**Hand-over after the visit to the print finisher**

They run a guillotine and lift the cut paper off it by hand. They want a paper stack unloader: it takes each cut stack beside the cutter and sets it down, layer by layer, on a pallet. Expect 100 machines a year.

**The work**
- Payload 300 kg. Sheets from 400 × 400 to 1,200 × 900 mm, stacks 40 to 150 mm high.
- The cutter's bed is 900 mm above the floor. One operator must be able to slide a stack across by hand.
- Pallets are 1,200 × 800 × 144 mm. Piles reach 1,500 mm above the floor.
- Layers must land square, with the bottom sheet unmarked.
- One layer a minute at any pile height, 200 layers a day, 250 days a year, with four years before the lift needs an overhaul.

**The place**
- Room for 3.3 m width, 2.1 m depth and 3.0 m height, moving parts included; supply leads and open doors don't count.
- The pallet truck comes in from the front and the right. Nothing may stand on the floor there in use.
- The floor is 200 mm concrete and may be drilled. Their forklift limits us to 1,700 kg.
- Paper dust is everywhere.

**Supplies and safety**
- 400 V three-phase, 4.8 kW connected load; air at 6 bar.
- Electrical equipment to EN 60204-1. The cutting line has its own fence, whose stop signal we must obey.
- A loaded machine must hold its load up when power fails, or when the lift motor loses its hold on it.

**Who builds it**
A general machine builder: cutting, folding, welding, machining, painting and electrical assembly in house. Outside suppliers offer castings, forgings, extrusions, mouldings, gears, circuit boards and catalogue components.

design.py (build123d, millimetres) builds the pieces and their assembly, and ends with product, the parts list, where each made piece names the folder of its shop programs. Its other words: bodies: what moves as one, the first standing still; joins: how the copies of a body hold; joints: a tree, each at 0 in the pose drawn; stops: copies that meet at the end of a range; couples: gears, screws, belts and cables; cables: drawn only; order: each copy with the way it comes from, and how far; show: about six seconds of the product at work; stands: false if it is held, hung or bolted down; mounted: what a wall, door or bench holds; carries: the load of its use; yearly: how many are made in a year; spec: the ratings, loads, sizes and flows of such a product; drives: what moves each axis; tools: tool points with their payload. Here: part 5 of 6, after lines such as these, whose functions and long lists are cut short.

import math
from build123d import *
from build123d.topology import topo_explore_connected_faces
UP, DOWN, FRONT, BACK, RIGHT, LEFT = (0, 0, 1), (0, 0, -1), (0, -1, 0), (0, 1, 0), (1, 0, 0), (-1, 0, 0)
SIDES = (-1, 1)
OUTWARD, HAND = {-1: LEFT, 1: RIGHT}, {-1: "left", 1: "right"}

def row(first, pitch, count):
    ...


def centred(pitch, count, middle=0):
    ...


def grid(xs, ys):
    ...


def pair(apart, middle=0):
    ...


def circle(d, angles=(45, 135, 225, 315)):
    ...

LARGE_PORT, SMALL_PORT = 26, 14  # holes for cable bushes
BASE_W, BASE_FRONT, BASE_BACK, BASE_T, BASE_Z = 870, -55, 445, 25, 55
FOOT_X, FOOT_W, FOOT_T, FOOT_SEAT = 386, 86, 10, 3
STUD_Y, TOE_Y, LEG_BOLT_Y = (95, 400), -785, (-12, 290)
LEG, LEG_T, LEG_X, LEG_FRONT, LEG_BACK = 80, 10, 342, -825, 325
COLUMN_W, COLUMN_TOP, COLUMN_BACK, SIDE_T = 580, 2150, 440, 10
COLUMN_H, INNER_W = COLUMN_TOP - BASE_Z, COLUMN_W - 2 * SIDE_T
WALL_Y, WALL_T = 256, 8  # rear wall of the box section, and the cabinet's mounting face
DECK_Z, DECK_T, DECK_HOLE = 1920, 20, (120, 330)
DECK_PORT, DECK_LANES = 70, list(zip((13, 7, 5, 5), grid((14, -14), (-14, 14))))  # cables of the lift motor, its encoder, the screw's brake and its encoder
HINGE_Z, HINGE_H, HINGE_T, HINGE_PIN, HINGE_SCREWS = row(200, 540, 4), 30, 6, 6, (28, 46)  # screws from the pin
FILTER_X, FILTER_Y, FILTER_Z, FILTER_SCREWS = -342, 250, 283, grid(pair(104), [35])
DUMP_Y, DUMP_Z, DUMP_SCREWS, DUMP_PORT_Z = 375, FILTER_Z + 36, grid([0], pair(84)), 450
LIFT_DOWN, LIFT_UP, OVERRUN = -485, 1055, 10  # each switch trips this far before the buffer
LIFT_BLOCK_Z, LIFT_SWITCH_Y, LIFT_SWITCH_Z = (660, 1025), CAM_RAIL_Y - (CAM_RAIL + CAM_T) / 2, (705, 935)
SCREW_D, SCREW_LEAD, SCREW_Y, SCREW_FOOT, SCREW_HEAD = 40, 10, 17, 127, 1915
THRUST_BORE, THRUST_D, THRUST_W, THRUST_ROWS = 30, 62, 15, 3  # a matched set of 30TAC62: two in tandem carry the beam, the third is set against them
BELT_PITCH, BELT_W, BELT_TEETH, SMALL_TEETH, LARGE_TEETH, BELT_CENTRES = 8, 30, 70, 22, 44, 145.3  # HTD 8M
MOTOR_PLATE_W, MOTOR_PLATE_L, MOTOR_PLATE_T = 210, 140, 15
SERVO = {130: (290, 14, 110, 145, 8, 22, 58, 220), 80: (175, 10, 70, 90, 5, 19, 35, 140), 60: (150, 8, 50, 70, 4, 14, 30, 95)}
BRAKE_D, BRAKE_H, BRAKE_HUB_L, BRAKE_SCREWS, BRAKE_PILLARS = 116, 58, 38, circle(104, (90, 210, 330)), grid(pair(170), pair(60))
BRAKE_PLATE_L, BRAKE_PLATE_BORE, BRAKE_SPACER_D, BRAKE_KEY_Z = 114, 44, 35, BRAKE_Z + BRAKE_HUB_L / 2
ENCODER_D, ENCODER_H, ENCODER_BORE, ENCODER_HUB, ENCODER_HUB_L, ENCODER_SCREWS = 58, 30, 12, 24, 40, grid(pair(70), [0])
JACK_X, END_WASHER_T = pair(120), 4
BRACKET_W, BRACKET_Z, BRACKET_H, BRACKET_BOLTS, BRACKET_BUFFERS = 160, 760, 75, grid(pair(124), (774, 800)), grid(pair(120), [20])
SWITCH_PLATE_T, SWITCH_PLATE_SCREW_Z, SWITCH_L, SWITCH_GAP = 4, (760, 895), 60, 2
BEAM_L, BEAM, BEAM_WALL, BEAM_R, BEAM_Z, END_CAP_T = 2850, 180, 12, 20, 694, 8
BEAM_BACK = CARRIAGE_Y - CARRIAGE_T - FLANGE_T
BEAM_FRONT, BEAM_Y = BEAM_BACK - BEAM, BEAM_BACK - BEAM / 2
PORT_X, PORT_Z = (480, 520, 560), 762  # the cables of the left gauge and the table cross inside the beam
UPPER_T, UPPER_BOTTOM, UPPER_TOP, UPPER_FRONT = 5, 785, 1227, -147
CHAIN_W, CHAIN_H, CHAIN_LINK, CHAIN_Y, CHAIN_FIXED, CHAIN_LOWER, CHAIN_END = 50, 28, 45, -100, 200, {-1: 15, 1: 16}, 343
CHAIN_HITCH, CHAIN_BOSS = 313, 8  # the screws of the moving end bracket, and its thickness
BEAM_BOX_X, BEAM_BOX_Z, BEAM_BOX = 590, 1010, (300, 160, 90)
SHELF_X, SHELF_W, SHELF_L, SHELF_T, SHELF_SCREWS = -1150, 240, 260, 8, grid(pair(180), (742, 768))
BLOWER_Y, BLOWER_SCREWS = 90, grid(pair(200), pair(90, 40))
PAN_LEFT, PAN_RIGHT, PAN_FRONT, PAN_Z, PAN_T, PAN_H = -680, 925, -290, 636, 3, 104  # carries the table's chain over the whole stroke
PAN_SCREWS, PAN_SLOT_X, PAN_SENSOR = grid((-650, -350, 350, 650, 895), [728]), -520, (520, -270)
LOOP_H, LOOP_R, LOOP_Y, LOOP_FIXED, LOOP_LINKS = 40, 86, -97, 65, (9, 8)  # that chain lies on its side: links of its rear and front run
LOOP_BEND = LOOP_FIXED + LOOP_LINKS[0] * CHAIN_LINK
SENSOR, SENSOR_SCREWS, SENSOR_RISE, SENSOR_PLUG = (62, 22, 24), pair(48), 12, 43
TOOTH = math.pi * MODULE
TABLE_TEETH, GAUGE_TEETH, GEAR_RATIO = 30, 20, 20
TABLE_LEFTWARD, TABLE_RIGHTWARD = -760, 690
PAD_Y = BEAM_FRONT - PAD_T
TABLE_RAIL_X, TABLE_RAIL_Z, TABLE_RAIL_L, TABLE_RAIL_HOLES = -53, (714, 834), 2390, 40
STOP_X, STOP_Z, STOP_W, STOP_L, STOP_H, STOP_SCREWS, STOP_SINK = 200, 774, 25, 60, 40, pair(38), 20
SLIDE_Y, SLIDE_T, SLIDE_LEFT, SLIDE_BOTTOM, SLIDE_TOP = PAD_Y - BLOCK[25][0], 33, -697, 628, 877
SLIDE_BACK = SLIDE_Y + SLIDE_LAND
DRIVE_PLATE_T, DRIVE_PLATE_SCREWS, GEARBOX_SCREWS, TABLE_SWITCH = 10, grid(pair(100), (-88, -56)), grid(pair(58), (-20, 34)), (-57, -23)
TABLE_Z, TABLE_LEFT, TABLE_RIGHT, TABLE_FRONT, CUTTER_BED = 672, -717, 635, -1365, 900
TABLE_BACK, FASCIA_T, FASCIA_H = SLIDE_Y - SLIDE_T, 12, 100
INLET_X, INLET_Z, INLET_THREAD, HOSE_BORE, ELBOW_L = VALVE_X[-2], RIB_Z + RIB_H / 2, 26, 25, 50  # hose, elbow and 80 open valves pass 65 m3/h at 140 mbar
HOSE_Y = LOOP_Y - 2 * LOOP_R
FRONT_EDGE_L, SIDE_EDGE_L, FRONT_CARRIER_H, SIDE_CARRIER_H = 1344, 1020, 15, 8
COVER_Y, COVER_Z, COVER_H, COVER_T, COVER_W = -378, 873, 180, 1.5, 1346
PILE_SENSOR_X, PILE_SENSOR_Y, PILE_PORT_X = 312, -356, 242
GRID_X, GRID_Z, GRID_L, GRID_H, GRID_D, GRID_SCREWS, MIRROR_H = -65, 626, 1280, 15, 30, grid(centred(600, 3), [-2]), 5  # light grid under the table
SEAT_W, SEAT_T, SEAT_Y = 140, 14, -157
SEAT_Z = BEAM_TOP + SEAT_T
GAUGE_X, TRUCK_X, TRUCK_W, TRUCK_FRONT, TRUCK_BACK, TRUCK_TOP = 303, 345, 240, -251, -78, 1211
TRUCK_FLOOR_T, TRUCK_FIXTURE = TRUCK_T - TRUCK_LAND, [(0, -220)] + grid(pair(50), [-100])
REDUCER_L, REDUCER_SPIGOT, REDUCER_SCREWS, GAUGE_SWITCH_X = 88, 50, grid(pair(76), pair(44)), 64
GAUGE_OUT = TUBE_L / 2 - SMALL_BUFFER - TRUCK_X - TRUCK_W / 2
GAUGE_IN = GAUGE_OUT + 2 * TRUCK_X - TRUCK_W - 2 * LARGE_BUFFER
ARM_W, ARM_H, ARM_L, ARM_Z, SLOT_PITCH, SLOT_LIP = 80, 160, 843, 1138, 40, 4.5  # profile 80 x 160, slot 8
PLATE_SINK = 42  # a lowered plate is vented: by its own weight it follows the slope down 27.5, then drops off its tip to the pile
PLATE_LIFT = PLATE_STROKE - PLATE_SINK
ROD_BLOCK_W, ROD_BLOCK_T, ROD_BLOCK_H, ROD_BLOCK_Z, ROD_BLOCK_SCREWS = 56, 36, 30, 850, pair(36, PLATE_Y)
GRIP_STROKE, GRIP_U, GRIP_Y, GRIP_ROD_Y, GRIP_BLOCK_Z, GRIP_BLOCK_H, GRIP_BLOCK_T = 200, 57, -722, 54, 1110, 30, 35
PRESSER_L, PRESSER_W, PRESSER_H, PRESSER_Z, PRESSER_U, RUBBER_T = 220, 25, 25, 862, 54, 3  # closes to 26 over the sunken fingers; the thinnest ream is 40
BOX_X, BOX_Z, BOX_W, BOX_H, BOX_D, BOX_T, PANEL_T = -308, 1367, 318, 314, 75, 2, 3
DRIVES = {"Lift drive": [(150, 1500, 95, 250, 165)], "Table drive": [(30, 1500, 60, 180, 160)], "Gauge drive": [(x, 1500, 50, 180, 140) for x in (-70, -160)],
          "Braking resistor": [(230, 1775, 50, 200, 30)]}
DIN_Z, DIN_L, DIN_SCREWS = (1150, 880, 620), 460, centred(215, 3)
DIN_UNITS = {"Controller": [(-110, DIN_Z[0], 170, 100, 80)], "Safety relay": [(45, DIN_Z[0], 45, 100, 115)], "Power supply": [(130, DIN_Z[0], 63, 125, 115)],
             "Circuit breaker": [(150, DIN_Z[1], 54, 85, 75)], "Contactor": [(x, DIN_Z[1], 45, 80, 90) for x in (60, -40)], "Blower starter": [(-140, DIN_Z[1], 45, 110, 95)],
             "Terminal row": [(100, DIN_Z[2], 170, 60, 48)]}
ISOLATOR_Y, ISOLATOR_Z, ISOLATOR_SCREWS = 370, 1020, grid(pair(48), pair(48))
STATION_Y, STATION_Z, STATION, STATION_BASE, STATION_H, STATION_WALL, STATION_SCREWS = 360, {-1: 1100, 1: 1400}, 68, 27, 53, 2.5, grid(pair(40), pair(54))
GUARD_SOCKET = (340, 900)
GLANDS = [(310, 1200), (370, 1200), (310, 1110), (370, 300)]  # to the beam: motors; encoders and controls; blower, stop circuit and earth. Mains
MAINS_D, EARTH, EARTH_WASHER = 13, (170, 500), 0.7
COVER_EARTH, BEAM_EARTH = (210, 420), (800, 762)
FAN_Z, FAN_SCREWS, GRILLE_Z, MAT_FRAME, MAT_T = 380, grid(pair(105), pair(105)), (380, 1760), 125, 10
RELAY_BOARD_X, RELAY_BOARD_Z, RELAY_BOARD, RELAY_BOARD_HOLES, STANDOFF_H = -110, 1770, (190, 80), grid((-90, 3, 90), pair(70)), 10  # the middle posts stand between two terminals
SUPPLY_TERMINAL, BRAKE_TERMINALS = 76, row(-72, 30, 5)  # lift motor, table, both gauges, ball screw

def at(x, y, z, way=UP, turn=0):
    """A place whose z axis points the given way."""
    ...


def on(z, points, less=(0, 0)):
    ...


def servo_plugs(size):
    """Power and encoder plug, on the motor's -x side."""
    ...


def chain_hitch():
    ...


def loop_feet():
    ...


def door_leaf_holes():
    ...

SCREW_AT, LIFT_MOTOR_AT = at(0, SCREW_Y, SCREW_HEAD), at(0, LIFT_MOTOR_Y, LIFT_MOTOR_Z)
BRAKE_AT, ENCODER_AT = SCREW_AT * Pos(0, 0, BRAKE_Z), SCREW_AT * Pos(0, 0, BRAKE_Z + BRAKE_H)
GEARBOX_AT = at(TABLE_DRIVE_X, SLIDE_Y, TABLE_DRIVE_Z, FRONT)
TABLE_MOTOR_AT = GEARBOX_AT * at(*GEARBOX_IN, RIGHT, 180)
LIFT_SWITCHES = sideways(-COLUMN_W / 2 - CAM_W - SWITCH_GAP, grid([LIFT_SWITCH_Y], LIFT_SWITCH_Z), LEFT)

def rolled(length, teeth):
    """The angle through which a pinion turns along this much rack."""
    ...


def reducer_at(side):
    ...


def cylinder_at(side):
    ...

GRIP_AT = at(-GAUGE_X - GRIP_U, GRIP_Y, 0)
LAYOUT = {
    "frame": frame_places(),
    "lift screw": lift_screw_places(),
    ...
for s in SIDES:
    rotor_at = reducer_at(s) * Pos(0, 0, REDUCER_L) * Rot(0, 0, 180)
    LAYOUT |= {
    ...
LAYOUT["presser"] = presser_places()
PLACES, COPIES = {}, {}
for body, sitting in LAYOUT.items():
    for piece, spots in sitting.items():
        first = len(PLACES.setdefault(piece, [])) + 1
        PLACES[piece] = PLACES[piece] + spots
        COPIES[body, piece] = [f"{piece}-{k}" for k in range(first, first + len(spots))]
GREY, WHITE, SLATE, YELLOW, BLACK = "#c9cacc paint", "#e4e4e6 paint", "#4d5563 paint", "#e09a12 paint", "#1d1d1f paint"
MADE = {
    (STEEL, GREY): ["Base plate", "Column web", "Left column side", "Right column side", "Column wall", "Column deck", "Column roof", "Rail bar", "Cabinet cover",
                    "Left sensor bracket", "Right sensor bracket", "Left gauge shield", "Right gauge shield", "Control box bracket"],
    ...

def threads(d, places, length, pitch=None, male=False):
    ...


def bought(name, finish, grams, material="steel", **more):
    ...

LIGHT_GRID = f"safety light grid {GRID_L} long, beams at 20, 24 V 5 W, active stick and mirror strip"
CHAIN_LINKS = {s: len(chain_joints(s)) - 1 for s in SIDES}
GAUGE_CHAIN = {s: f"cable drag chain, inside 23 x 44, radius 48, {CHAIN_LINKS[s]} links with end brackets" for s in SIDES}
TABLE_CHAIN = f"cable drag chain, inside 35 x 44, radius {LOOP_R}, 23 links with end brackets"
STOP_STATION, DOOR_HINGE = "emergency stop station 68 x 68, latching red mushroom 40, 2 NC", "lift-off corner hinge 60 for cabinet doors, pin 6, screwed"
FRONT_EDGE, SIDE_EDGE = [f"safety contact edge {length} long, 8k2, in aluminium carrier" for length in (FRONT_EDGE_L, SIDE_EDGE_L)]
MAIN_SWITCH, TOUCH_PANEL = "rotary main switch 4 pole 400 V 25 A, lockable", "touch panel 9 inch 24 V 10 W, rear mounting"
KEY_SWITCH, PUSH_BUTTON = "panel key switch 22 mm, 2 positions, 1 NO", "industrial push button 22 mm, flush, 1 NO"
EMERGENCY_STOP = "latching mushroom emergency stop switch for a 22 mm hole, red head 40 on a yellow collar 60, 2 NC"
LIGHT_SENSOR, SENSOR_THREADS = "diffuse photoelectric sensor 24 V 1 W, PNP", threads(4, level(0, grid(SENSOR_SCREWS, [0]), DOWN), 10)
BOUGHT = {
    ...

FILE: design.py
    "Side contact edge": bought(SIDE_EDGE, "black rubber", 430, "rubber EPDM"),
    "Proximity switch": bought("inductive proximity switch M12 x 1, 24 V PNP, 4 mm", "nickel", 30, "brass", threads=threads(12, [Pos(0, 0, SWITCH_L - 6)], SWITCH_L - 6, 1, True)),
    "Pallet sensor": bought(LIGHT_SENSOR, "black plastic", 60, "ABS", threads=SENSOR_THREADS),
    "Pile sensor": bought(LIGHT_SENSOR, "#1b2456 plastic", 60, "ABS", threads=SENSOR_THREADS),
    "Light grid": bought(LIGHT_GRID, "yellow plastic", 900, "aluminium"),
    "Light grid mirror": bought(LIGHT_GRID, "chrome", 8, "PMMA"),
    **{f"{HAND[s].title()} cable chain": bought(GAUGE_CHAIN[s], "black plastic", 29 * CHAIN_LINKS[s], "PA6-GF30") for s in SIDES},
    **{f"{HAND[s].title()} chain bracket": bought(GAUGE_CHAIN[s], "blackened steel", 135, threads=threads(5, chain_hitch(), CHAIN_BOSS)) for s in SIDES},
    "Table cable chain": bought(TABLE_CHAIN, "black plastic", 850, "PA6-GF30", threads=threads(5, loop_feet(), CHAIN_BOSS)),
    "Table chain bracket": bought(TABLE_CHAIN, "blackened steel", 60),
    "Beam terminal box": bought("terminal box 300 x 160 x 90 with terminals, glands and air manifold", GREY, 2600),
    "Cabinet fan": bought("fan 120 x 25, 24 V 4 W", "black plastic", 160, "PBT-GF30", threads=threads(4, on(25, FAN_SCREWS), 25)),
    "Cabinet filter": bought("louvred filter frame 125 with mat G3, for a 120 fan", "light grey plastic", 50, "ABS"),
    "Hinge pin leaf": bought(DOOR_HINGE, "zinc steel", 105),
    "Hinge door leaf": bought(DOOR_HINGE, "zinc steel", 95, threads=threads(5, door_leaf_holes(), HINGE_T)),
    "Deck grommet": bought(f"push-in membrane cable grommet for a {DECK_PORT} mm hole", "black rubber", 30, "rubber EPDM"),
    "Guard socket": bought("panel socket M12, 8 poles, 24 V, thread M16 x 1.5", "nickel", 25, "brass", threads=threads(16, [Pos()], SIDE_T, 1.5, True)),
    "Lift drive": bought("servo drive 400 V 3 kW, 8.4 A, 24 A peak, safe torque off", "dark grey plastic", 3400, "aluminium"),
    "Table drive": bought("servo drive 230 V 0.75 kW, 5.5 A, 16.9 A peak, safe torque off", "dark grey plastic", 1300, "aluminium"),
    "Gauge drive": bought("servo drive 230 V 0.4 kW, 2.8 A, 10.1 A peak, safe torque off", "dark grey plastic", 900, "aluminium"),
    "Braking resistor": bought("braking resistor 50 ohm 400 W with thermal switch", "aluminium", 650, "aluminium"),
    "Controller": bought("PLC motion controller 24 V 10 W, 4 axes, 24 inputs, 16 outputs", "dark grey plastic", 650, "PC-ABS V0"),
    "Safety relay": bought("programmable safety relay 24 V 4 W, 16 inputs, speed monitor, instant and delayed outputs", "yellow plastic", 300, "PC-ABS V0"),
    "Power supply": bought("DIN rail power supply 230 V to 24 V 10 A", "aluminium", 1000, "aluminium"),
    "Circuit breaker": bought("circuit breaker 3 pole 400 V C16", "white plastic", 340, "PA6 V0"),
    "Contactor": bought("contactor 3 pole 400 V 18 A, coil 24 V", "light grey plastic", 480, "PA6 V0"),
    "Blower starter": bought("motor starter 400 V 2.5 to 4 A, coil 24 V", "light grey plastic", 520, "PA6 V0"),
    "Terminal row": bought("DIN rail terminal blocks 4 mm2 with earth terminals and 24 V fuses", "light grey plastic", 330, "PA6 V0"),
    "DIN rail": bought("DIN rail EN 60715 35 x 7.5, 460 long", "zinc steel", 160),
    "Main switch": bought(MAIN_SWITCH, "black plastic", 160, "PA6 V0", threads=threads(4, on(-SIDE_T, ISOLATOR_SCREWS), 12)),
    "Main switch handle": bought(MAIN_SWITCH, "#c0281e plastic", 60, "PA6 V0"),
    "Harness gland": bought("cable gland M32 x 1.5 with multiple seal", "light grey plastic", 30, "PA6", threads=threads(32, [Pos()], 17, 1.5, True)),
    "Mains gland": bought("cable gland M32 x 1.5, clamps 11 to 21 mm", "light grey plastic", 30, "PA6", threads=threads(32, [Pos()], 17, 1.5, True)),
    "Gland nut": bought("lock nut M32 x 1.5 for cable gland", "light grey plastic", 5, "PA6", threads=threads(32, [Pos(0, 0, 6)], 6, 1.5)),
    "Large cable bush": bought(f"push-in cable grommet for a {LARGE_PORT} mm hole", "black rubber", 1, "rubber EPDM"),
    "Small cable bush": bought(f"push-in cable grommet for a {SMALL_PORT} mm hole", "black rubber", 0.8, "rubber EPDM"),
    "Earth washer": bought("toothed lock washer 6.4 x 11 x 0.7", "zinc steel", 0.4, "spring steel"),
    "Earth lug": bought("crimp ring lug M6 for a 4 mm2 earth wire", "tin", 2, "copper"),
    "Terminal strip": bought("terminal strip 8 x 2 ways 24 V", "light grey plastic", 45, "PA6 V0"),
    "Touch panel": bought(TOUCH_PANEL, "#303032 plastic", 750, "PC-ABS"),
    "Touch glass": bought(TOUCH_PANEL, "#9c9c9e plastic", 100, "glass"),
    "Key switch": bought(KEY_SWITCH, "black plastic", 40, "PA6"),
    "Key switch contacts": bought(KEY_SWITCH, "black plastic", 25, "PA6", threads=threads(22, [Pos(0, 0, -PANEL_T)], 13, 1)),
    "Push button": bought(PUSH_BUTTON, "chrome", 25, "zinc"),
    "Push button contacts": bought(PUSH_BUTTON, "black plastic", 25, "PA6", threads=threads(22, [Pos(0, 0, -PANEL_T)], 13, 1)),
    "White button cap": bought(PUSH_BUTTON, "white plastic", 1, "PC"),
    "Green button cap": bought(PUSH_BUTTON, "#14935a plastic", 1, "PC"),
    "Blue button cap": bought(PUSH_BUTTON, "#8fa3b8 plastic", 1, "PC"),
    "Emergency stop": bought(EMERGENCY_STOP, "#f0c419 plastic", 25, "PA6"),
    "Emergency stop head": bought(EMERGENCY_STOP, "#d3222a plastic", 20, "PA6"),
    "Emergency stop contacts": bought(EMERGENCY_STOP, "black plastic", 30, "PA6", threads=threads(22, [Pos(0, 0, -PANEL_T)], 13, 1)),
    "Stop station": bought(STOP_STATION, "light grey plastic", 35, "PC"),
    "Stop station lid": bought(STOP_STATION, "#f0c419 plastic", 85, "PC"),
    "Stop station head": bought(STOP_STATION, "#d3222a plastic", 20, "PA6"),
}
for barrel in "Key switch", "Push button", "Emergency stop":
    BOUGHT[barrel]["threads"] = threads(22, [Pos()], 16, 1, True)
LOCKED_THREADS = {  # threads of made pieces in which a lock nut holds the screw
    "Base plate": threads(16, on(BASE_T, grid(pair(2 * FOOT_X), STUD_Y)), BASE_T),
    **{f"{HAND[s].title()} outrigger": threads(16, [Pos(s * (FOOT_X - LEG_X), TOE_Y, LEG_T)], LEG_T) for s in SIDES},
    "Switch plate": threads(12, on(SWITCH_PLATE_T, grid([LIFT_SWITCH_Y], LIFT_SWITCH_Z), (0, BEAM_Z)), SWITCH_PLATE_T, 1),
    "Brake plate": threads(8, [at(x, BRAKE_PLATE_L / 2, MOTOR_PLATE_T / 2, BACK) for x in JACK_X], 20),
    "Drive plate": threads(12, on(DRIVE_PLATE_T, [TABLE_SWITCH]), DRIVE_PLATE_T, 1),
    "Truck floor": threads(12, [Pos(GAUGE_SWITCH_X, 0, TRUCK_FLOOR_T)], TRUCK_FLOOR_T, 1),
    "Rod block": threads(10, [Pos(0, 0, ROD_BLOCK_H / 2)], ROD_BLOCK_H, 1.25),
    "Presser bar": threads(8, [Pos(0, 0, PRESSER_H)], PRESSER_H),
}
PIECES = {name: {"folder": name.lower().replace(" ", "_"), "material": material, "finish": finish} for (material, finish), names in MADE.items() for name in names} | BOUGHT
for piece, planned in LOCKED_THREADS.items():
    PIECES[piece]["threads"] = planned


# How they are joined, moved and put together

def every(body, *names):
    return [copy for name in names for copy in COPIES[body, name]]


def one(body, name, k=0):
    return COPIES[body, name][k]


def joined(body, how, name, *others):
    """Each copy of the others, joined to the piece's nearest copy."""
    mine = list(zip(COPIES[body, name], LAYOUT[body][name]))
    return [[copy, min(mine, key=lambda m: (m[1].position - place.position).length)[0], how]
            for other in others for copy, place in zip(COPIES[body, other], LAYOUT[body][other])]


def put(body, way, *names, travel=300):
    return [{"put": every(body, name), "from": list(way), "travel": travel} for name in names]


def fit(body, *names, travel=150):
    """Each copy comes in square to the face that it is fixed to."""
    steps = []
    for name in names:
        ways = {}
        for copy, place in zip(COPIES[body, name], LAYOUT[body][name]):
            ways.setdefault(tuple(round(c, 6) for c in Plane(place).z_dir), []).append(copy)
        steps += [{"put": some, "from": list(way), "travel": travel} for way, some in ways.items()]
    return steps


def unit(parts, way=UP, travel=300):
    return [{"put": parts, "from": list(way), "travel": travel}]


def group(name, steps, way, travel=400):
    return [{"group": name, "steps": steps}, {"put": ["@" + name], "from": list(way), "travel": travel}]


def joint(name, kind, carrier, moves, place, axis, **more):
    return {"name": name, "type": kind, "on": carrier, "moves": moves, "at": list(place.position), "axis": list(axis), **more}


JOINS = [
    *joined("frame", "weld", "Base plate", "Column web", "Left column side", "Right column side", "Column wall", "Rail bar"),
    *joined("frame", "weld", "Column web", "Left column side", "Right column side", "Column deck", "Column roof", "Rail bar"),
    *joined("frame", "weld", "Left column side", "Column wall", "Column deck", "Column roof"),
    *joined("frame", "weld", "Right column side", "Column wall", "Column deck", "Column roof"),
    *joined("frame", "weld", "Column wall", "Column deck"),
    *joined("frame", "weld", "Stop post", "Stop post rib", "Stop post cap"),
    *joined("frame", "weld", "Stop post rib", "Stop post cap"),
    *joined("frame", "weld", "Hood", "Hood top", "Hood side"),
    *joined("frame", "weld", "Hood top", "Hood side"),
    *joined("frame", "rests", "Foot pad", "Levelling screw", "Toe screw"),  # the screws stand in the seats of loose pads
    *joined("frame", "press", "Cabinet cover", "Cover earth stud"),  # clinched by a toothed head, drawn plain
    *joined("frame", "snap", "DIN rail", *DIN_UNITS),
    *joined("frame", "glue", "Column web", "Name plate"),
    *joined("frame", "press", "Column deck", "Deck grommet"),
    *joined("frame", "press", "Left column side", "Small cable bush"),
    *joined("lift screw", "press", "Ball screw", "Foot bearing inner ring"),  # a k5 journal, drawn at its nominal size
    *joined("beam", "weld", "Carriage plate", "Carriage rib"),
    *joined("beam", "weld", "Main beam", "Beam flange", "Beam end cap", "Lower rail pad", "Upper rail pad", "Left rail seat", "Right rail seat"),
    *joined("beam", "press", "Main beam", "Large cable bush"),  # grommets hold by ribs, drawn as a plain oversize
    *joined("beam", "press", "Carriage plate", "Beam dowel"),  # m6 in H7 with retaining compound, drawn at the nominal size
    *joined("table", "weld", "Table floor", "Table slide", "Table rib", "Outer table rim", "Inner table rim", "Fascia"),  # airtight all round
    *joined("table", "weld", "Slope floor", "Table slide", "Inner table rim", "Table wedge", "Fascia"),
    *joined("table", "weld", "Table slide", "Outer table rim", "Inner table rim", "Table rib", "Table skin"),
    *joined("table", "weld", "Fascia", "Table rib", "Outer table rim", "Inner table rim", "Table skin"),
    *joined("table", "weld", "Table skin", "Outer table rim", "Inner table rim", "Table rib", "Table wedge"),  # TIG with 309L filler, from below
    *joined("table", "press", "Table skin", "Air ball valve"),  # knurled, drawn plain
    *joined("table", "press", "Drive cover", "Small cable bush"),
    *joined("table", "glue", "Table slide", "Lower back stop", "Upper back stop", "Light grid mirror"),
    *joined("table rotor", "clamp", "Table motor rotor", "Table gearbox input"),
    *joined("left gauge", "weld", "Control box", "Panel lug"),
    *joined("left gauge", "press", "Control panel", "Clinch stud"),  # clinched by a toothed head, drawn plain
    *joined("left gauge", "glue", "Touch panel", "Touch glass"),
    *joined("left gauge", "press", "Gripper block", "Guide bush"),
    *[[bush, wall, "press"] for bush, wall in zip(every("left gauge", "Small cable bush"), every("left gauge", "Left arm duct", "Control box"))],
    *joined("right plate", "glue", "Right gauge plate", "Gauge sole"),
    *joined("presser", "glue", "Presser bar", "Presser pad"),
]
OFF_THE_SLOPE = {"right plate": PLATE_LIFT}  # lifted, or pushed up as the slope runs under it
PAST_THE_TIP = {"table": TABLE_LEFTWARD, "left gauge": -300}  # both plates hang clear of the table
JOINTS = [
    joint("lift", "slide", "frame", "beam", at(0, SCREW_Y, BRACKET_Z), UP, range=[LIFT_DOWN, LIFT_UP]),
    joint("lift screw", "hinge", "frame", "lift screw", SCREW_AT, UP),
    joint("lift rotor", "hinge", "frame", "lift rotor", LIFT_MOTOR_AT, UP),
    joint("table", "slide", "beam", "table", at(0, PAD_Y, STOP_Z), RIGHT, range=[TABLE_LEFTWARD, TABLE_RIGHTWARD], after=OFF_THE_SLOPE),
    joint("table pinion", "hinge", "table", "table pinion", GEARBOX_AT, FRONT),
    joint("table rotor", "hinge", "table", "table rotor", TABLE_MOTOR_AT, RIGHT),
]
STOPS = [
    {"joint": "lift", "at": LIFT_DOWN, "between": ["Carriage plate-1", one("frame", "Lift buffer")]},
    {"joint": "lift", "at": LIFT_UP, "between": [one("beam", "Lift buffer"), "Head plate-1"]},
    {"joint": "table", "at": TABLE_LEFTWARD, "between": [one("table", "Stop block"), one("beam", "Large buffer")]},
    {"joint": "table", "at": TABLE_RIGHTWARD, "between": [one("table", "Stop block"), one("beam", "Large buffer", 1)]},
    *[{"joint": "gripper", "at": end, "between": ["Gripper cylinder rod-1", "Gripper cylinder-1"]} for end in (0, GRIP_STROKE)],
]
COUPLES = [
    {"follows": "lift screw", "drive": "lift", "ratio": -360 / SCREW_LEAD, "between": ["Ball screw-1", "Ball nut-1"], "unit": True},
    {"follows": "lift rotor", "drive": "lift screw", "between": ["Small pulley-1", "Large pulley-1"], "belt": "Lift belt-1"},
    {"follows": "table pinion", "drive": "table", "ratio": -rolled(1, TABLE_TEETH), "between": ["Table pinion-1", "Table rack-1"]},
    {"follows": "table rotor", "drive": "table pinion", "ratio": GEAR_RATIO, "between": ["Table gearbox input-1", "Table gearbox output-1"], "unit": True},
]
TORQUE_LIMIT = 1.8  # each drive is set to this many times its motor's rated torque, which screw, bearings and gearboxes bear


def thrust(torque, ratio, travel, efficiency):
    """Forces from a motor's rated torque, its gearing, and the travel for one turn of the screw or pinion."""
    rated = 2000 * math.pi * torque * ratio * efficiency / travel
    return {"rated": round(rated, -1), "peak": round(TORQUE_LIMIT * rated, -1)}


# Stripping 300 kg with no air film, at a friction of 0.35, asks 1110 N of the left gauge's 1210 and 1200 N of the table's 1490. Cylinders: the piston at 6 bar.
AXIS_DRIVES = [
    {"joint": "lift", "by": ["Lift motor-1", "Lift motor rotor-1"], **thrust(11.5, LARGE_TEETH / SMALL_TEETH, SCREW_LEAD, 0.85), "speed": 120, "brake": True},
    {"joint": "table", "by": ["Table motor-1", "Table motor rotor-1"], **thrust(2.4, GEAR_RATIO, TABLE_TEETH * TOOTH, 0.93), "speed": 300, "brake": True},
    {"joint": "gripper", "by": ["Gripper cylinder-1", "Gripper cylinder rod-1"], "rated": 158, "peak": 188, "speed": 300},
]
for s in SIDES:
    gauge, wheel, rotor, plate = [f"{HAND[s]} {body}" for body in ("gauge", "pinion", "rotor", "plate")]
    JOINS += [
        *joined(gauge, "weld", "Truck floor", "Truck front", "Truck side"),
        *joined(gauge, "weld", "Truck front", "Truck side"),
        *joined(gauge, "press", "Junction base", "Large cable bush"),
        *joined(rotor, "clamp", "Gauge motor rotor", "Gauge gearbox input"),
        *joined(plate, "press", "Plate rail", "Rail hole cap"),
    ]
    JOINTS += [
        joint(gauge, "slide", "beam", gauge, at(s * TRUCK_X, SEAT_Y, SEAT_Z), OUTWARD[s], range=[-GAUGE_IN, GAUGE_OUT], after={f"{HAND[-s]} gauge": GAUGE_OUT} | OFF_THE_SLOPE),
        joint(wheel, "hinge", gauge, wheel, reducer_at(s), UP),
        joint(rotor, "hinge", gauge, rotor, reducer_at(s) * Pos(0, 0, REDUCER_L), UP),
        joint(plate, "slide", gauge, plate, cylinder_at(s), UP, range=[-PLATE_SINK, PLATE_LIFT], after=PAST_THE_TIP),
    ]
    STOPS += [
        {"joint": gauge, "at": GAUGE_OUT, "between": [one(gauge, "Truck floor"), one("beam", "Small buffer", SIDES.index(s))]},
        {"joint": gauge, "at": -GAUGE_IN, "between": [one("left gauge", "Large buffer"), one("right gauge", "Large buffer")]},
        *[{"joint": plate, "at": end, "between": [one(plate, "Plate cylinder rod"), one(gauge, "Plate cylinder")]} for end in (-PLATE_SINK, PLATE_LIFT)],
    ]
    COUPLES += [
        {"follows": wheel, "drive": gauge, "ratio": s * rolled(1, GAUGE_TEETH), "between": [one(wheel, "Gauge pinion"), "Gauge rack-1"]},
        {"follows": rotor, "drive": wheel, "ratio": GEAR_RATIO, "between": [one(rotor, "Gauge gearbox input"), one(wheel, "Gauge gearbox output")], "unit": True},
    ]
    AXIS_DRIVES += [
        {"joint": gauge, "by": [one(gauge, "Gauge motor"), one(rotor, "Gauge motor rotor")], **thrust(1.3, GEAR_RATIO, GAUGE_TEETH * TOOTH, 0.93), "speed": 300, "brake": True},
        {"joint": plate, "by": [one(gauge, "Plate cylinder"), one(plate, "Plate cylinder rod")], "rated": 415, "peak": 480, "speed": 250},
    ]
JOINTS.append(joint("gripper", "slide", "left gauge", "presser", GRIP_AT * Pos(0, 0, GRIP_BLOCK_Z), DOWN, range=[0, GRIP_STROKE], after=PAST_THE_TIP | {"left plate": -PLATE_SINK}))


def column_steps():
    f = "frame"
    return [
        *put(f, UP, "Base plate", "Column web", "Column wall"), *put(f, LEFT, "Left column side"), *put(f, RIGHT, "Right column side"),
        *put(f, UP, "Column deck", "Column roof"), *fit(f, "Rail bar"),
        *group("cam rail", fit(f, "Cam rail", "Limit cam", "Cam screw"), LEFT), *fit(f, "Cam rail screw"),
        *fit(f, "Levelling screw", "Left outrigger", "Right outrigger", "Outrigger bolt", "Levelling washer", "Levelling nut", "Toe nut", "Toe screw"),
        *put(f, DOWN, "Foot pad", travel=20),  # the column is lowered onto them
        *put(f, FRONT, "Anchor packer", travel=60), *fit(f, "Floor anchor", "Anchor washer", "Anchor nut", "Name plate"),
        *fit(f, "Lift rail", "Lift rail screw"), *put(f, FRONT, "Foot housing"), *fit(f, "Foot housing screw"),
        *group("stop post", fit(f, "Stop post", "Stop post rib", "Stop post cap", "Lift buffer"), UP), *fit(f, "Stop post screw"),
        *unit(every(f, "Air filter head", "Air filter bowl", "Air regulator knob"), LEFT), *fit(f, "Air filter screw"),
        *put(f, LEFT, "Air dump valve"), *fit(f, "Dump valve screw", "Small cable bush", "Deck grommet", travel=60),
    ]


def lift_steps():
    f, b, s, r = "frame", "beam", "lift screw", "lift rotor"
    spindle = [
        *unit(["Ball screw-1", "Ball nut-1", "Safety nut-1"]), *put(b, UP, "Nut bracket", travel=1400), *fit(b, "Ball nut screw", "Lift buffer"),
        *unit(["Foot bearing inner ring-1", "Foot bearing outer ring-1"], DOWN), *unit(["Circlip-1"], DOWN),
    ]
    return [
        *put(b, UP, "Lift block", travel=1600), *group("spindle", spindle, UP, 2100),
        *fit(f, "Head plate", "Head plate bolt", "Bearing housing", travel=300),
        *[step for k in row(1, 1, THRUST_ROWS) for step in unit([f"Head bearing outer ring-{k}", f"Head bearing inner ring-{k}"])],
        *fit(f, "Bearing cap", "Bearing cap screw"), *fit(s, "Bearing spacer", "Bearing lock nut", "Large pulley key", "Large pulley", "Pulley set screw"),
        *fit(s, "Brake spacer"), *fit(f, "Lift belt", "Motor pillar", travel=300), *group("brake plate", fit(f, "Brake plate", "Belt jack nut", "Belt jack screw"), UP),
        *fit(f, "Motor plate", "Pillar washer", "Pillar bolt", travel=300),
        *fit(s, "Brake key"), *unit(["Screw brake-1", "Screw brake rotor-1"]), *fit(f, "Brake screw"), *unit(["Circlip-2"]),
        *unit(["Screw encoder-1", "Screw encoder hub-1"]), *fit(f, "Encoder screw"), *fit(s, "Encoder set screw"),
        *group("lift motor", [*unit(["Lift motor-1", "Lift motor rotor-1"]), *fit(r, "Small pulley key", "Small pulley", "Pulley set screw", "Pulley end washer", "Pulley end screw")], UP),
        *fit(f, "Lift motor screw", travel=320),
        *group("carriage", fit(b, "Carriage plate", "Carriage rib"), FRONT), *fit(b, "Lift block screw", "Nut bracket bolt"),
        *put(b, LEFT, "Switch plate"), *fit(b, "Switch plate screw", "Proximity switch", "Switch nut"),
    ]


def beam_steps():
    b = "beam"
    caps = every(b, "Beam end cap")
    middle = [copy for copy, place in zip(every(b, "Gauge rail screw"), PLACES["Gauge rail screw"]) if abs(place.position.X) < 600]
    weldment = [*fit(b, "Main beam", "Lower rail pad", "Upper rail pad", "Left rail seat", "Right rail seat"), *put(b, BACK, "Beam flange"), *unit(caps[:1], LEFT), *unit(caps[1:], RIGHT)]
    return [
        *group("beam", weldment, FRONT),
        *fit(b, "Beam dowel", "Beam bolt", "Rack riser", "Gauge rack", "Gauge rack screw", "Table rail", "Table rail screw", "Table rack", "Table rack screw",
             "Switch dog", "Table end dog", "Table dog screw", "Gauge dog", "Gauge dog screw", "Stop block", "Stop block screw"),
        *unit([one(b, "Large buffer")], RIGHT), *unit([one(b, "Large buffer", 1)], LEFT),
        *[step for k in (0, 1) for step in unit([one(b, "Gauge rail", k), *(copy for s in SIDES for copy in every(f"{HAND[s]} gauge", "Gauge block")[k::2])])],
        *unit([copy for copy in every(b, "Gauge rail screw") if copy not in middle]),
        {"put": middle, "from": list(UP), "travel": 150, "aside": {copy: [s * 600, 0, 0] for s in SIDES for copy in every(f"{HAND[s]} gauge", "Gauge block")}},
        *fit(b, "Small buffer", "Large cable bush"),
    ]


def table_steps():
    t = "table"
    weldment = [
        *put(t, DOWN, "Table skin", "Table rib", "Outer table rim", "Inner table rim", "Table wedge"), *put(t, BACK, "Table slide"), *fit(t, "Fascia"),
        *put(t, DOWN, "Table floor", "Slope floor"), *fit(t, "Air ball valve", "Hose elbow", "Stop block", "Stop block screw", "Light grid", "Light grid screw", "Light grid mirror"),
        *unit(["Table cable chain-1", "Table chain bracket-1"], BACK), {"put": every(t, "Slide hitch screw"), "path": [[0, 60, 0], [0, 0, -150]]},
    ]
    drive = [
        *fit(t, "Drive plate"), *unit(["Table gearbox-1", "Table gearbox output-1", "Table gearbox input-1"], FRONT), *fit(t, "Table gearbox screw"),
        *fit("table pinion", "Table pinion key"), *put("table pinion", BACK, "Table pinion"), *fit("table pinion", "Pinion set screw"),
        *unit(["Table motor-1", "Table motor rotor-1"], RIGHT), *fit(t, "Table motor screw", "Proximity switch", "Switch nut", travel=200),
        *fit("table rotor", "Hub clamp screw"),
    ]
    return [
        *put(t, RIGHT, "Table block", travel=1950),
        *group("table", [*weldment, *group("table drive", drive, UP), *fit(t, "Drive plate washer", "Drive plate screw")], FRONT),
        *fit(t, "Table block screw", "Lower back stop", "Upper back stop", "Cover stay", "Cover stay screw", "Front edge carrier", "Side edge carrier", "Edge carrier screw"),
        *put(t, RIGHT, "Front contact edge", travel=1400), *put(t, FRONT, "Side contact edge", travel=1100),
        *group("drive cover", fit(t, "Drive cover", "Small cable bush", "Pile sensor") + fit(t, "Sensor screw", travel=40), FRONT), *fit(t, "Drive cover screw"),
    ]


def truck_steps(side):
    g, w, r = [f"{HAND[side]} {body}" for body in ("gauge", "pinion", "rotor")]
    gearbox = [
        *unit([one(g, "Gauge gearbox"), one(w, "Gauge gearbox output"), one(r, "Gauge gearbox input")]),
        *fit(w, "Gauge pinion key"), *put(w, DOWN, "Gauge pinion"), *fit(w, "Pinion set screw"),
    ]
    return [
        *group(f"{HAND[side]} truck", [*put(g, UP, "Truck floor", "Truck side"), *put(g, FRONT, "Truck front"), *fit(g, "Large buffer")], UP),
        *fit(g, "Gauge block screw", "Proximity switch", "Switch nut", travel=350),
        *group(f"{HAND[side]} gearbox", gearbox, UP), *fit(g, "Gauge gearbox screw", travel=350),
        *unit([one(g, "Gauge motor"), one(r, "Gauge motor rotor")]), *fit(g, "Gauge motor screw", travel=350),
        *fit(r, "Hub clamp screw", travel=50), *fit(g, f"{HAND[side].title()} truck lid", "Truck lid screw"),
    ]


def arm_steps(side):
    g, p, hand, out = f"{HAND[side]} gauge", f"{HAND[side]} plate", HAND[side].title(), OUTWARD[side]
    slides = [
        *fit(p, "Gauge bar", "Plate rail", "Plate rail screw", "Rail hole cap"), *put(g, UP, "Plate block"), *put(g, OUTWARD[-side], "Guide plate"), *fit(g, "Plate block screw"),
        *fit(p, f"{hand} gauge plate"), *put(p, out, "Rod block"), *fit(p, "Gauge plate screw", "Sliding shoe", "Shoe screw"),
    ]
    gripper = []
    if side < 0:
        slides[1:1] = fit(p, "Top bar", "Top bar screw")
        slides += [*put(p, DOWN, "Gripper finger"), *fit(p, "Finger screw")]
        gripper = [
            *group("gripper", [
                *fit(g, "Gripper block", "Guide bush"), *unit(["Gripper cylinder-1", "Gripper cylinder rod-1"]), *put("presser", DOWN, "Gripper rod nut", "Presser bar"),
                *fit("presser", "Guide rod", "Guide rod screw", "Presser pad", travel=300)], LEFT),
            *fit(g, "Gripper block screw"),
        ]
    else:
        slides += fit(p, "Gauge sole")
    return [
        *put(g, FRONT, "Junction base"), *fit(g, "Junction base screw", "Chain hitch screw", "Large cable bush", "Valve terminal", "Valve terminal screw"),
        *put(g, FRONT, "Junction cover"), *fit(g, "Junction cover screw"),
        *group(f"{HAND[side]} arm", [
            *fit(g, "Arm flange", "Gauge arm", "Arm core screw"), *put(g, FRONT, "Slot nut", travel=ARM_L), *fit(g, "Arm end plate", "End plate screw"), *gripper,
            *group(f"{HAND[side]} slides", slides, out), *fit(g, "Guide plate screw", "Cylinder mount", "Cylinder mount screw"),
            *put(p, out, "Plate rod nut"), *put(g, out, "Cylinder nut"), *unit([one(g, "Plate cylinder"), one(p, "Plate cylinder rod")], travel=500),  # both nuts are threaded on as the rod goes down
            *put(p, out, f"{hand} gauge shield"), *fit(p, "Shield screw"), *put(g, UP, "Duct spacer", f"{hand} arm duct", "Duct screw")], FRONT, 1200),
        *fit(g, "Arm flange bolt", travel=50),
    ]


def control_steps():
    g, f = "left gauge", "frame"
    caps = every(g, "White button cap", "Green button cap", "Blue button cap")
    panel = [
        *put(g, FRONT, "Control panel", "Clinch stud"), *unit(every(g, "Touch panel", "Touch glass"), BACK), *fit(g, "Touch panel nut"),
        *fit(g, "Key switch"), *[step for parts in zip(every(g, "Push button"), caps) for step in unit(list(parts), FRONT)],
        *unit(every(g, "Emergency stop", "Emergency stop head"), FRONT), *put(g, BACK, "Key switch contacts", "Push button contacts", "Emergency stop contacts"),
    ]

    def earth(k, way):
        return unit([one(f, "Earth lug", k)], way) + unit([one(f, "Earth washer", k)], way)

    door = [
        *fit(f, "Cabinet cover", "Cabinet fan", "Cabinet filter", "Fan screw", "Cabinet filter nut"), *put(f, BACK, "Hinge door leaf", "Cover earth stud"),
        *earth(1, FRONT), *fit(f, "Earth nut", "Door leaf screw"),
    ]
    return [
        *fit(g, "Control box bracket", "Box bracket screw"), *group("control box", fit(g, "Control box", "Panel lug"), FRONT),
        *fit(g, "Control box screw", "Small cable bush", "Terminal strip", "Terminal strip screw"), *group("control panel", panel, FRONT), *fit(g, "Panel screw"),
        *fit(f, "Harness gland", "Mains gland"), *fit(f, "Gland nut", travel=40), *put(f, BACK, "Main switch"), *fit(f, "Main switch handle", "Main switch screw"),
        *fit(f, *DRIVES, "Drive screw", "DIN rail", "DIN rail screw", *DIN_UNITS, "Board standoff", "Brake relay board", "Board screw", travel=250),
        *earth(0, BACK), *fit(f, "Earth stud", "Guard socket", "Stop station", "Stop station screw"),
        *[step for k, s in enumerate(SIDES) for step in unit([one(f, "Stop station lid", k), one(f, "Stop station head", k)], OUTWARD[s])],
        *put(f, RIGHT, "Hinge pin leaf"), *fit(f, "Pin leaf screw"),
        {"group": "door", "steps": door}, {"put": ["@door"], "path": [[0, 0, HINGE_H], [-2, 0, 0], [0, 400, 0]]}, *fit(f, "Cabinet screw"),
    ]


def cover_steps():
    b = "beam"
    return [
        *put(b, UP, "Upper beam", travel=480), *fit(b, "Upper beam screw", "Chain tray", "Chain tray screw"),
        *unit(["Left cable chain-1", "Left chain bracket-1"]), *unit(["Right cable chain-1", "Right chain bracket-1"]), *fit(b, "Cable chain screw"),
        *fit(b, "Beam terminal box", "Terminal box screw", "Earth lug", "Earth washer", "Earth stud"), *put(b, BACK, "Blower shelf"), *fit(b, "Blower shelf screw", "Blower", "Blower screw"),
        *group("hose pan", fit(b, "Hose pan", "Pile sensor", "Pile sensor screw"), DOWN, 150), *fit(b, "Hose pan screw", "Chain foot screw"),
        *put(b, DOWN, "Left sensor bracket", travel=150), *put(b, FRONT, "Right sensor bracket"), *fit(b, "Sensor bracket screw"),
        *put(b, DOWN, "Pallet sensor"), *fit(b, "Sensor screw"),
        *group("hood", fit("frame", "Hood", "Hood side", "Hood top"), UP, 500), *fit("frame", "Hood screw"),
    ]


# Cables and tubes

LEAD, MOTOR_LEAD, ENCODER_LEAD, EARTH_LEAD, TUBE = "black rubber", "#d9731a rubber", "#55585c rubber", "green-yellow rubber", "#45474b plastic"
STRIPPED = 3  # how far each end goes into its terminal


def run(d, finish, *route):
    """A cable along straight legs with round corners. A name in the route is the body that carries the points after it."""
    points, carrier = [], None
    for item in route:
        if isinstance(item, str):
            carrier = item
        else:
            points.append((carrier, Vector(item)))
    legs = [b - a for (_, a), (_, b) in zip(points, points[1:])]
    through = [(points[0][0], points[0][1] - legs[0].normalized() * STRIPPED, legs[0])]
    for k, ((owner, corner), before, after) in enumerate(zip(points[1:], legs, legs[1:])):
        room = min(before.length * (0.49 if k else 0.98), after.length * (0.49 if k < len(legs) - 2 else 0.98))
        back = min(room, max(5 * d * math.tan(math.radians(before.get_angle(after)) / 2), 2 * d))
        through += [(owner, corner - before.normalized() * back, before), (owner, corner + after.normalized() * back, after)]
    through.append((points[-1][0], points[-1][1] + legs[-1].normalized() * STRIPPED, legs[-1]))
    return {"d": d, "finish": finish, "through": [[owner, list(point), list(way.normalized())] for owner, point, way in through]}


def terminal(name, end, dx=0, k=0, depth=20):
    """Where a wire meets the top (end = 1) or the bottom of a unit in the cabinet."""
    x, z, _, h, _ = (DRIVES | DIN_UNITS)[name][k]
    return x + dx, WALL_Y + depth, z + end * h / 2


def wire(d, a, b, z, finish=LEAD):
    return run(d, finish, "frame", a, (*a[:2], z), (*b[:2], z), b)


def riser(d, a, b, low, x, high):
    """A wire that passes a row of units at this x."""
    return run(d, LEAD, "frame", a, (*a[:2], low), (x, a[1], low), (x, b[1], high), (*b[:2], high), b)


def board_terminal(dx):
    return RELAY_BOARD_X - dx, WALL_Y + STANDOFF_H + 5, RELAY_BOARD_Z - RELAY_BOARD[1] / 2


def box_terminal(dx, end=-1, dy=0):
    return BEAM_BOX_X + dx, BEAM_BACK + UPPER_T + BEAM_BOX[2] / 2 + dy, BEAM_BOX_Z + end * BEAM_BOX[1] / 2

def cabinet_cables():
    wall, switch_x = COLUMN_W / 2, INNER_W / 2 - 40
    (power_y, outlet_z), (signal_y, _), (safety_y, safety_z), (mains_y, mains_z) = GLANDS
    strap = terminal("Terminal row", -1, 80, depth=28)
    drives = [("Lift drive", 0), ("Table drive", 0), ("Gauge drive", 0), ("Gauge drive", 1)]
    cables = [
        run(MAINS_D, LEAD, "frame", (wall + 170, mains_y, 7), (wall + 170, mains_y, mains_z), (125, mains_y, mains_z), (125, WALL_Y + 20, 520), terminal("Terminal row", -1, 25)),
        run(4, EARTH_LEAD, "frame", terminal("Terminal row", -1, 70), (EARTH[0], WALL_Y + 3, EARTH[1] + 40), (EARTH[0], WALL_Y + 3, EARTH[1] + 20)),
        run(4, EARTH_LEAD, "frame", strap, (*strap[:2], 180), (COVER_EARTH[0], COLUMN_BACK - 3, 180), (COVER_EARTH[0], COLUMN_BACK - 3, COVER_EARTH[1] - 20)),  # slack for the door to open
        run(8, LEAD, "frame", (185, WALL_Y + 20, DIN_Z[2]), (switch_x, WALL_Y + 20, DIN_Z[2]), (switch_x, ISOLATOR_Y, ISOLATOR_Z - 120), (switch_x, ISOLATOR_Y, ISOLATOR_Z - 30)),
        run(8, LEAD, "frame", (INNER_W / 2 - 52, ISOLATOR_Y, ISOLATOR_Z), (150, WALL_Y + 40, ISOLATOR_Z), terminal("Circuit breaker", 1, depth=40)),
        wire(8, terminal("Circuit breaker", -1, 15), terminal("Terminal row", 1), 770),
        wire(8, terminal("Terminal row", 1, 30), terminal("Contactor", -1), 730),
        wire(8, terminal("Contactor", 1, -12), terminal("Contactor", 1, 12, 1), 960),
        wire(6, terminal("Contactor", -1, k=1), terminal("Blower starter", -1), 780),
        riser(6, terminal("Terminal row", 1, 60), terminal("Power supply", -1), 700, 205, 1055),
        riser(4, terminal("Terminal row", 1, 75), terminal("Power supply", 1, 20), 680, 215, 1250),
        wire(4, terminal("Power supply", 1, -15), terminal("Safety relay", 1, 10), 1245),
        wire(4, terminal("Safety relay", 1, -10), terminal("Controller", 1, 70), 1235),
        *[wire(3, terminal("Safety relay", -1, -10 * k), terminal("Contactor", 1, 10 - 10 * k, k), 1040 + 15 * k) for k in (0, 1)],
        wire(3, terminal("Controller", -1), terminal("Blower starter", 1), 1040),
        run(3, LEAD, "frame", terminal("Terminal row", -1), (100, WALL_Y + 20, 545), (255, COLUMN_BACK - 12, 545), (50, COLUMN_BACK - 12, 520), (50, COLUMN_BACK - 12, FAN_Z + 60)),  # by way of the hinges
        wire(6, terminal("Lift drive", 1, 20), terminal("Braking resistor", -1, -10), 1650),
        riser(4, terminal("Safety relay", 1, depth=40), board_terminal(SUPPLY_TERMINAL), 1265, -225, 1690),
        riser(3, terminal("Controller", 1, -75), board_terminal(BRAKE_TERMINALS[-1] - 6), 1245, -235, 1680),
        run(5, LEAD, "frame", (INNER_W / 2, *GUARD_SOCKET), (200, *GUARD_SOCKET), (200, GUARD_SOCKET[0], 985), (58, WALL_Y + 72, 985), terminal("Safety relay", -1, 13, depth=72)),
        run(5, LEAD, "frame", (FILTER_X, DUMP_Y + 19, DUMP_Z + 66), (FILTER_X, DUMP_Y, DUMP_PORT_Z), (-250, DUMP_Y, DUMP_PORT_Z), (-250, DUMP_Y, 1020), (30, WALL_Y + 72, 1020),
            terminal("Safety relay", -1, -15, depth=72)),
    ]
    for k, (name, copy) in enumerate(drives):
        cables += [
            riser(7, terminal("Contactor", 1, -12, 1, 15 + 12 * k), terminal(name, -1, -10, copy, 15 + 12 * k), 1000, 0 if k != 1 else 82, 1330),
            wire(5, terminal("Controller", 1, 50 - 20 * k - 60 * (k == 2), depth=45), terminal(name, -1, 5, copy, 100), 1285),
            wire(5, terminal(name, 1, 0, copy, 70), board_terminal(BRAKE_TERMINALS[k]), 1660 + 6 * k),  # the drive's brake output and the motor cable's brake cores, as one lead
        ]
    for s in SIDES:
        end, z = terminal("Safety relay", 1, 12 * s, depth=70), STATION_Z[s]
        cables.append(run(5, LEAD, "frame", (s * (wall + 12), STATION_Y, z), (s * 245, STATION_Y, z), (s * 245, STATION_Y, 1270), (*end[:2], 1270), end))
    deck = [(d, DECK_HOLE[0] + x, DECK_HOLE[1] + y) for d, (x, y) in DECK_LANES]
    for (d, x, y), finish, socket in zip(deck, (MOTOR_LEAD, ENCODER_LEAD), servo_plugs(130)):
        plug = (LIFT_MOTOR_AT * Rot(0, 0, 180) * Pos(*socket, SERVO[130][7] - 78)).position
        cables.append(run(d, finish, "frame", (x, y, terminal("Lift drive", 1)[2]), (x, y, COLUMN_TOP - 50), (plug.X, plug.Y, COLUMN_TOP - 50), plug))
    on_screw = [(BRAKE_AT * Pos(BRAKE_D / 2, 0, 26), board_terminal(BRAKE_TERMINALS[-1] + 6)), (ENCODER_AT * Pos(ENCODER_D / 2, 0, ENCODER_H / 2), terminal("Safety relay", 1, depth=60))]
    for (d, x, y), (outlet, end) in zip(deck[2:], on_screw):
        start = outlet.position
        down = [(x, y, 1700), (*end[:2], 1700)] if end[2] > 1700 else [(x, y, 1700), (80, y, 1650), (80, y, 1310), (*end[:2], 1260)]
        cables.append(run(d, LEAD, "frame", start, (122, SCREW_Y, start.Z), (122, y - 50, start.Z), (x, y, start.Z), *down, end))
    harness = [(8, MOTOR_LEAD, terminal(name, -1, 0, copy, 125), power_y, lane) for (name, copy), lane in zip(drives[1:], circle(10, (90, 210, 330)))]
    harness += [(6, ENCODER_LEAD, terminal(name, -1, 0, copy, 75), signal_y, lane) for (name, copy), lane in zip(drives[1:], circle(10))]
    harness.append((7, LEAD, terminal("Controller", 1, -60, depth=30), signal_y, circle(10)[3]))
    for k, (d, finish, start, y, (dy, dz)) in enumerate(harness):  # to the beam, in loops that hang beside the column
        end, x = box_terminal(40 + 11 * k), wall + 130 + dz
        cables.append(run(d, finish, "frame", start, (*start[:2], 1305 + dz), (190, y + dy, 1305 + dz), (190, y + dy, outlet_z + dz), (x, y + dy, outlet_z + dz),
                          "beam", (x, y + dy, 560 - dz), (*end[:2], 560 - dz), end))
    lower = [(8, LEAD, terminal("Blower starter", -1, 12, depth=58), 760), (6, LEAD, terminal("Safety relay", -1, 15, depth=58), 1060), (4, EARTH_LEAD, terminal("Terminal row", 1, 45, depth=30), 715)]
    for k, ((d, finish, start, z), (dy, dz)) in enumerate(zip(lower, circle(10, (90, 210, 330)))):
        end, x, y = box_terminal(40 + 11 * k, dy=25), wall + 95 + dz, safety_y + dy
        cables.append(run(d, finish, "frame", start, (*start[:2], z), (215 - 2 * dz, y, z), (215 - 2 * dz, y, safety_z + dz), (x, y, safety_z + dz),
                          "beam", (x, y, 580 - dz), (*end[:2], 580 - dz), end))
    end, low, behind = box_terminal(120), BASE_Z + 6, BASE_BACK + 6
    return cables + [
        run(10, "light grey plastic", "frame", (FILTER_X - 10, behind + 80, 5), (FILTER_X - 10, behind + 80, low), (FILTER_X - 10, 385, low), (FILTER_X + 30, 335, low),
            (FILTER_X + 30, FILTER_Y - 84, low), (FILTER_X, FILTER_Y - 84, DUMP_Z), (FILTER_X, FILTER_Y - 44, DUMP_Z)),
        run(10, TUBE, "frame", (FILTER_X, FILTER_Y + 44, DUMP_Z), (FILTER_X, DUMP_Y - 34, DUMP_Z)),
        run(8, TUBE, "frame", (FILTER_X, DUMP_Y + 34, DUMP_Z), (FILTER_X, behind, DUMP_Z), (FILTER_X, behind, BASE_Z - 12), (wall + 55, behind, BASE_Z - 12),
            (wall + 55, BASE_BACK - 25, outlet_z), (wall + 130, BASE_BACK - 25, outlet_z), "beam", (wall + 130, BASE_BACK - 25, 560), (*end[:2], 560), end),
    ]


def through_beam(x, dx, dz, k):
    """From the terminal box through a port of the beam's tube, and out of the port in its left half."""
    start, z = box_terminal(x + dx - BEAM_BOX_X, dy=10 * (k // 2) - 15), PORT_Z + dz
    y = BEAM_Y + 9 * k - 60 * (x == PORT_X[-1])
    return [start, (*start[:2], z), (x + dx, y, z), (-x - dx, y, z), (-x - dx, start[1], z)]


def across_beam(k):
    """One of seven lanes through the two inner ports."""
    return through_beam(PORT_X[k % 2], *circle(11)[k // 2], k)


def beam_cables():
    lane, lid = through_beam(PORT_X[1], *circle(11)[3], 7), (SHELF_X, BLOWER_Y + 50, BEAM_Z + SHELF_T + 240)
    cables = [run(8, LEAD, "beam", *lane[:-1], (lane[-1][0], lid[1], lane[-1][2]), (lane[-1][0], lid[1], BEAM_BOX_Z), (*lid[:2], BEAM_BOX_Z), lid)]
    for k, switch in enumerate(LIFT_SWITCHES):
        lane, tail = across_beam(4 + k), (switch * Pos(0, 0, SWITCH_L)).position
        cables.append(run(4, LEAD, "beam", *lane[:-1], (lane[-1][0], tail.Y, lane[-1][2]), (lane[-1][0], tail.Y, tail.Z), tail))
    left, right, pile = [(place * Pos(-SENSOR_PLUG, 0, SENSOR[2] / 2)).position for name in ("Pallet sensor", "Pile sensor") for place in LAYOUT["beam"][name]]
    lane, start, drop, bond, (x, z) = across_beam(6), box_terminal(140, dy=-25), box_terminal(10, dy=-25), box_terminal(130, dy=-32), BEAM_EARTH
    close, under = BEAM_BACK + 16, BEAM_Z - 6
    return cables + [
        run(4, EARTH_LEAD, "beam", bond, (*bond[:2], z), (x - 34, BEAM_BACK + 3, z), (x - 20, BEAM_BACK + 3, z)),
        run(4, LEAD, "beam", *lane[:-1], (lane[-1][0], close, lane[-1][2]), (-PORT_X[1], close, UPPER_BOTTOM), (-900, close, UPPER_BOTTOM), (-900, close, under),
            (left.X - 16, close, under), (left.X - 16, left.Y + 40, under), (left.X - 16, left.Y, left.Z), left),
        run(4, LEAD, "beam", start, (*start[:2], under), (right.X - 30, start[1], under), (right.X - 30, BEAM_FRONT, under), (right.X - 30, right.Y, right.Z), right),
        run(4, LEAD, "beam", drop, (*drop[:2], pile.Z + 8), (pile.X - 20, drop[1], pile.Z + 8), (pile.X - 20, pile.Y, pile.Z), pile),
    ]


def table_cables():
    behind, top, apex = SLIDE_BACK + 5.5, PAN_Z + CHAIN_W - 9, LOOP_BEND + LOOP_R - 3
    lanes, ports = (-12, -4, 2, 6.5, 11.5), circle(13, (0, 80, 145, 205, 275))

    def loop(k, x):
        """From the terminal box across the beam into the pan, through the chain above the hose, and up behind the slide at this x."""
        feed, out, entry = through_beam(PORT_X[-1], *ports[k], k), lanes[k], PAN_SLOT_X + 60 + 12 * k
        rear, front = LOOP_Y + out, HOSE_Y - out
        bend = [(LOOP_BEND + u, LOOP_Y - LOOP_R - v, top) for u, v in circle(rear - front, centred(30, 7))]
        return ["beam", *feed, (entry, feed[-1][1], top + 3), (entry, rear, top + 3), (-200, rear, top), *bend[:4],
                "table", *bend[4:], (x, front, top), (x, behind, TABLE_RAIL_Z[0] - 14)]

    outlet = SHELF_X - 48, BLOWER_Y + 140, BEAM_Z + SHELF_T + 36
    rear, slot = outlet[1] + 100, PAN_SLOT_X - 130
    cables = [run(HOSE_BORE + 3, "dark grey plastic", "beam", outlet, (outlet[0], rear, outlet[2]), (slot, rear, INLET_Z + 6), (slot, LOOP_Y, INLET_Z + 6), (-340, LOOP_Y, INLET_Z),
                  (apex, LOOP_Y, INLET_Z), "table", (apex, HOSE_Y, INLET_Z), (INLET_X + ELBOW_L, HOSE_Y, INLET_Z))]
    for k, (d, finish) in enumerate([(9, MOTOR_LEAD), (6.5, ENCODER_LEAD)]):
        plug, x = (TABLE_MOTOR_AT * Pos(*servo_plugs(80)[k], SERVO[80][7])).position, 40 + 12 * k
        cables.append(run(d, finish, *loop(k, x), (x + 75, behind, SLIDE_TOP), (x + 75, behind, plug.Z), (x + 25, plug.Y, plug.Z), plug))
    tail = (LAYOUT["table"]["Proximity switch"][0] * Pos(0, 0, SWITCH_L)).position
    sensor_z, edge_x, edge_z = COVER_Z - SENSOR[2] / 2, TABLE_LEFT - 20, TABLE_Z - FASCIA_H - FRONT_CARRIER_H - 3
    grid_y = TABLE_FRONT + FASCIA_T + GRID_D / 2
    return cables + [
        run(4, LEAD, *loop(2, 20), (140, behind, SLIDE_TOP), (140, behind, 1030), (tail.X, behind, 1030), (tail.X, tail.Y - 22, 1030), (tail.X, tail.Y - 22, tail.Z), tail),
        run(4, LEAD, *loop(3, 64), (165, behind, SLIDE_TOP), (165, behind, 920), (PILE_PORT_X, PILE_SENSOR_Y, 920), (PILE_PORT_X, PILE_SENSOR_Y, sensor_z),
            (PILE_SENSOR_X - SENSOR_PLUG, PILE_SENSOR_Y, sensor_z)),
        run(5, LEAD, *loop(4, 5), (5, behind, STOP_Z), (SLIDE_LEFT + 30, behind, STOP_Z), (SLIDE_LEFT + 30, behind, INLET_Z),
            (edge_x, behind, INLET_Z), (edge_x, TABLE_BACK - 3, INLET_Z)),
        run(4, LEAD, "table", (edge_x, TABLE_FRONT + FASCIA_T + 3, INLET_Z), (edge_x, TABLE_FRONT - 2, INLET_Z), (TABLE_LEFT - 12, TABLE_FRONT + 8, edge_z), (TABLE_LEFT + 4, TABLE_FRONT + 8, edge_z)),
        run(4, LEAD, "table", (TABLE_LEFT - 4, grid_y, INLET_Z - 8), (TABLE_LEFT - 4, grid_y, GRID_Z), (GRID_X - GRID_L / 2, grid_y, GRID_Z)),
    ]
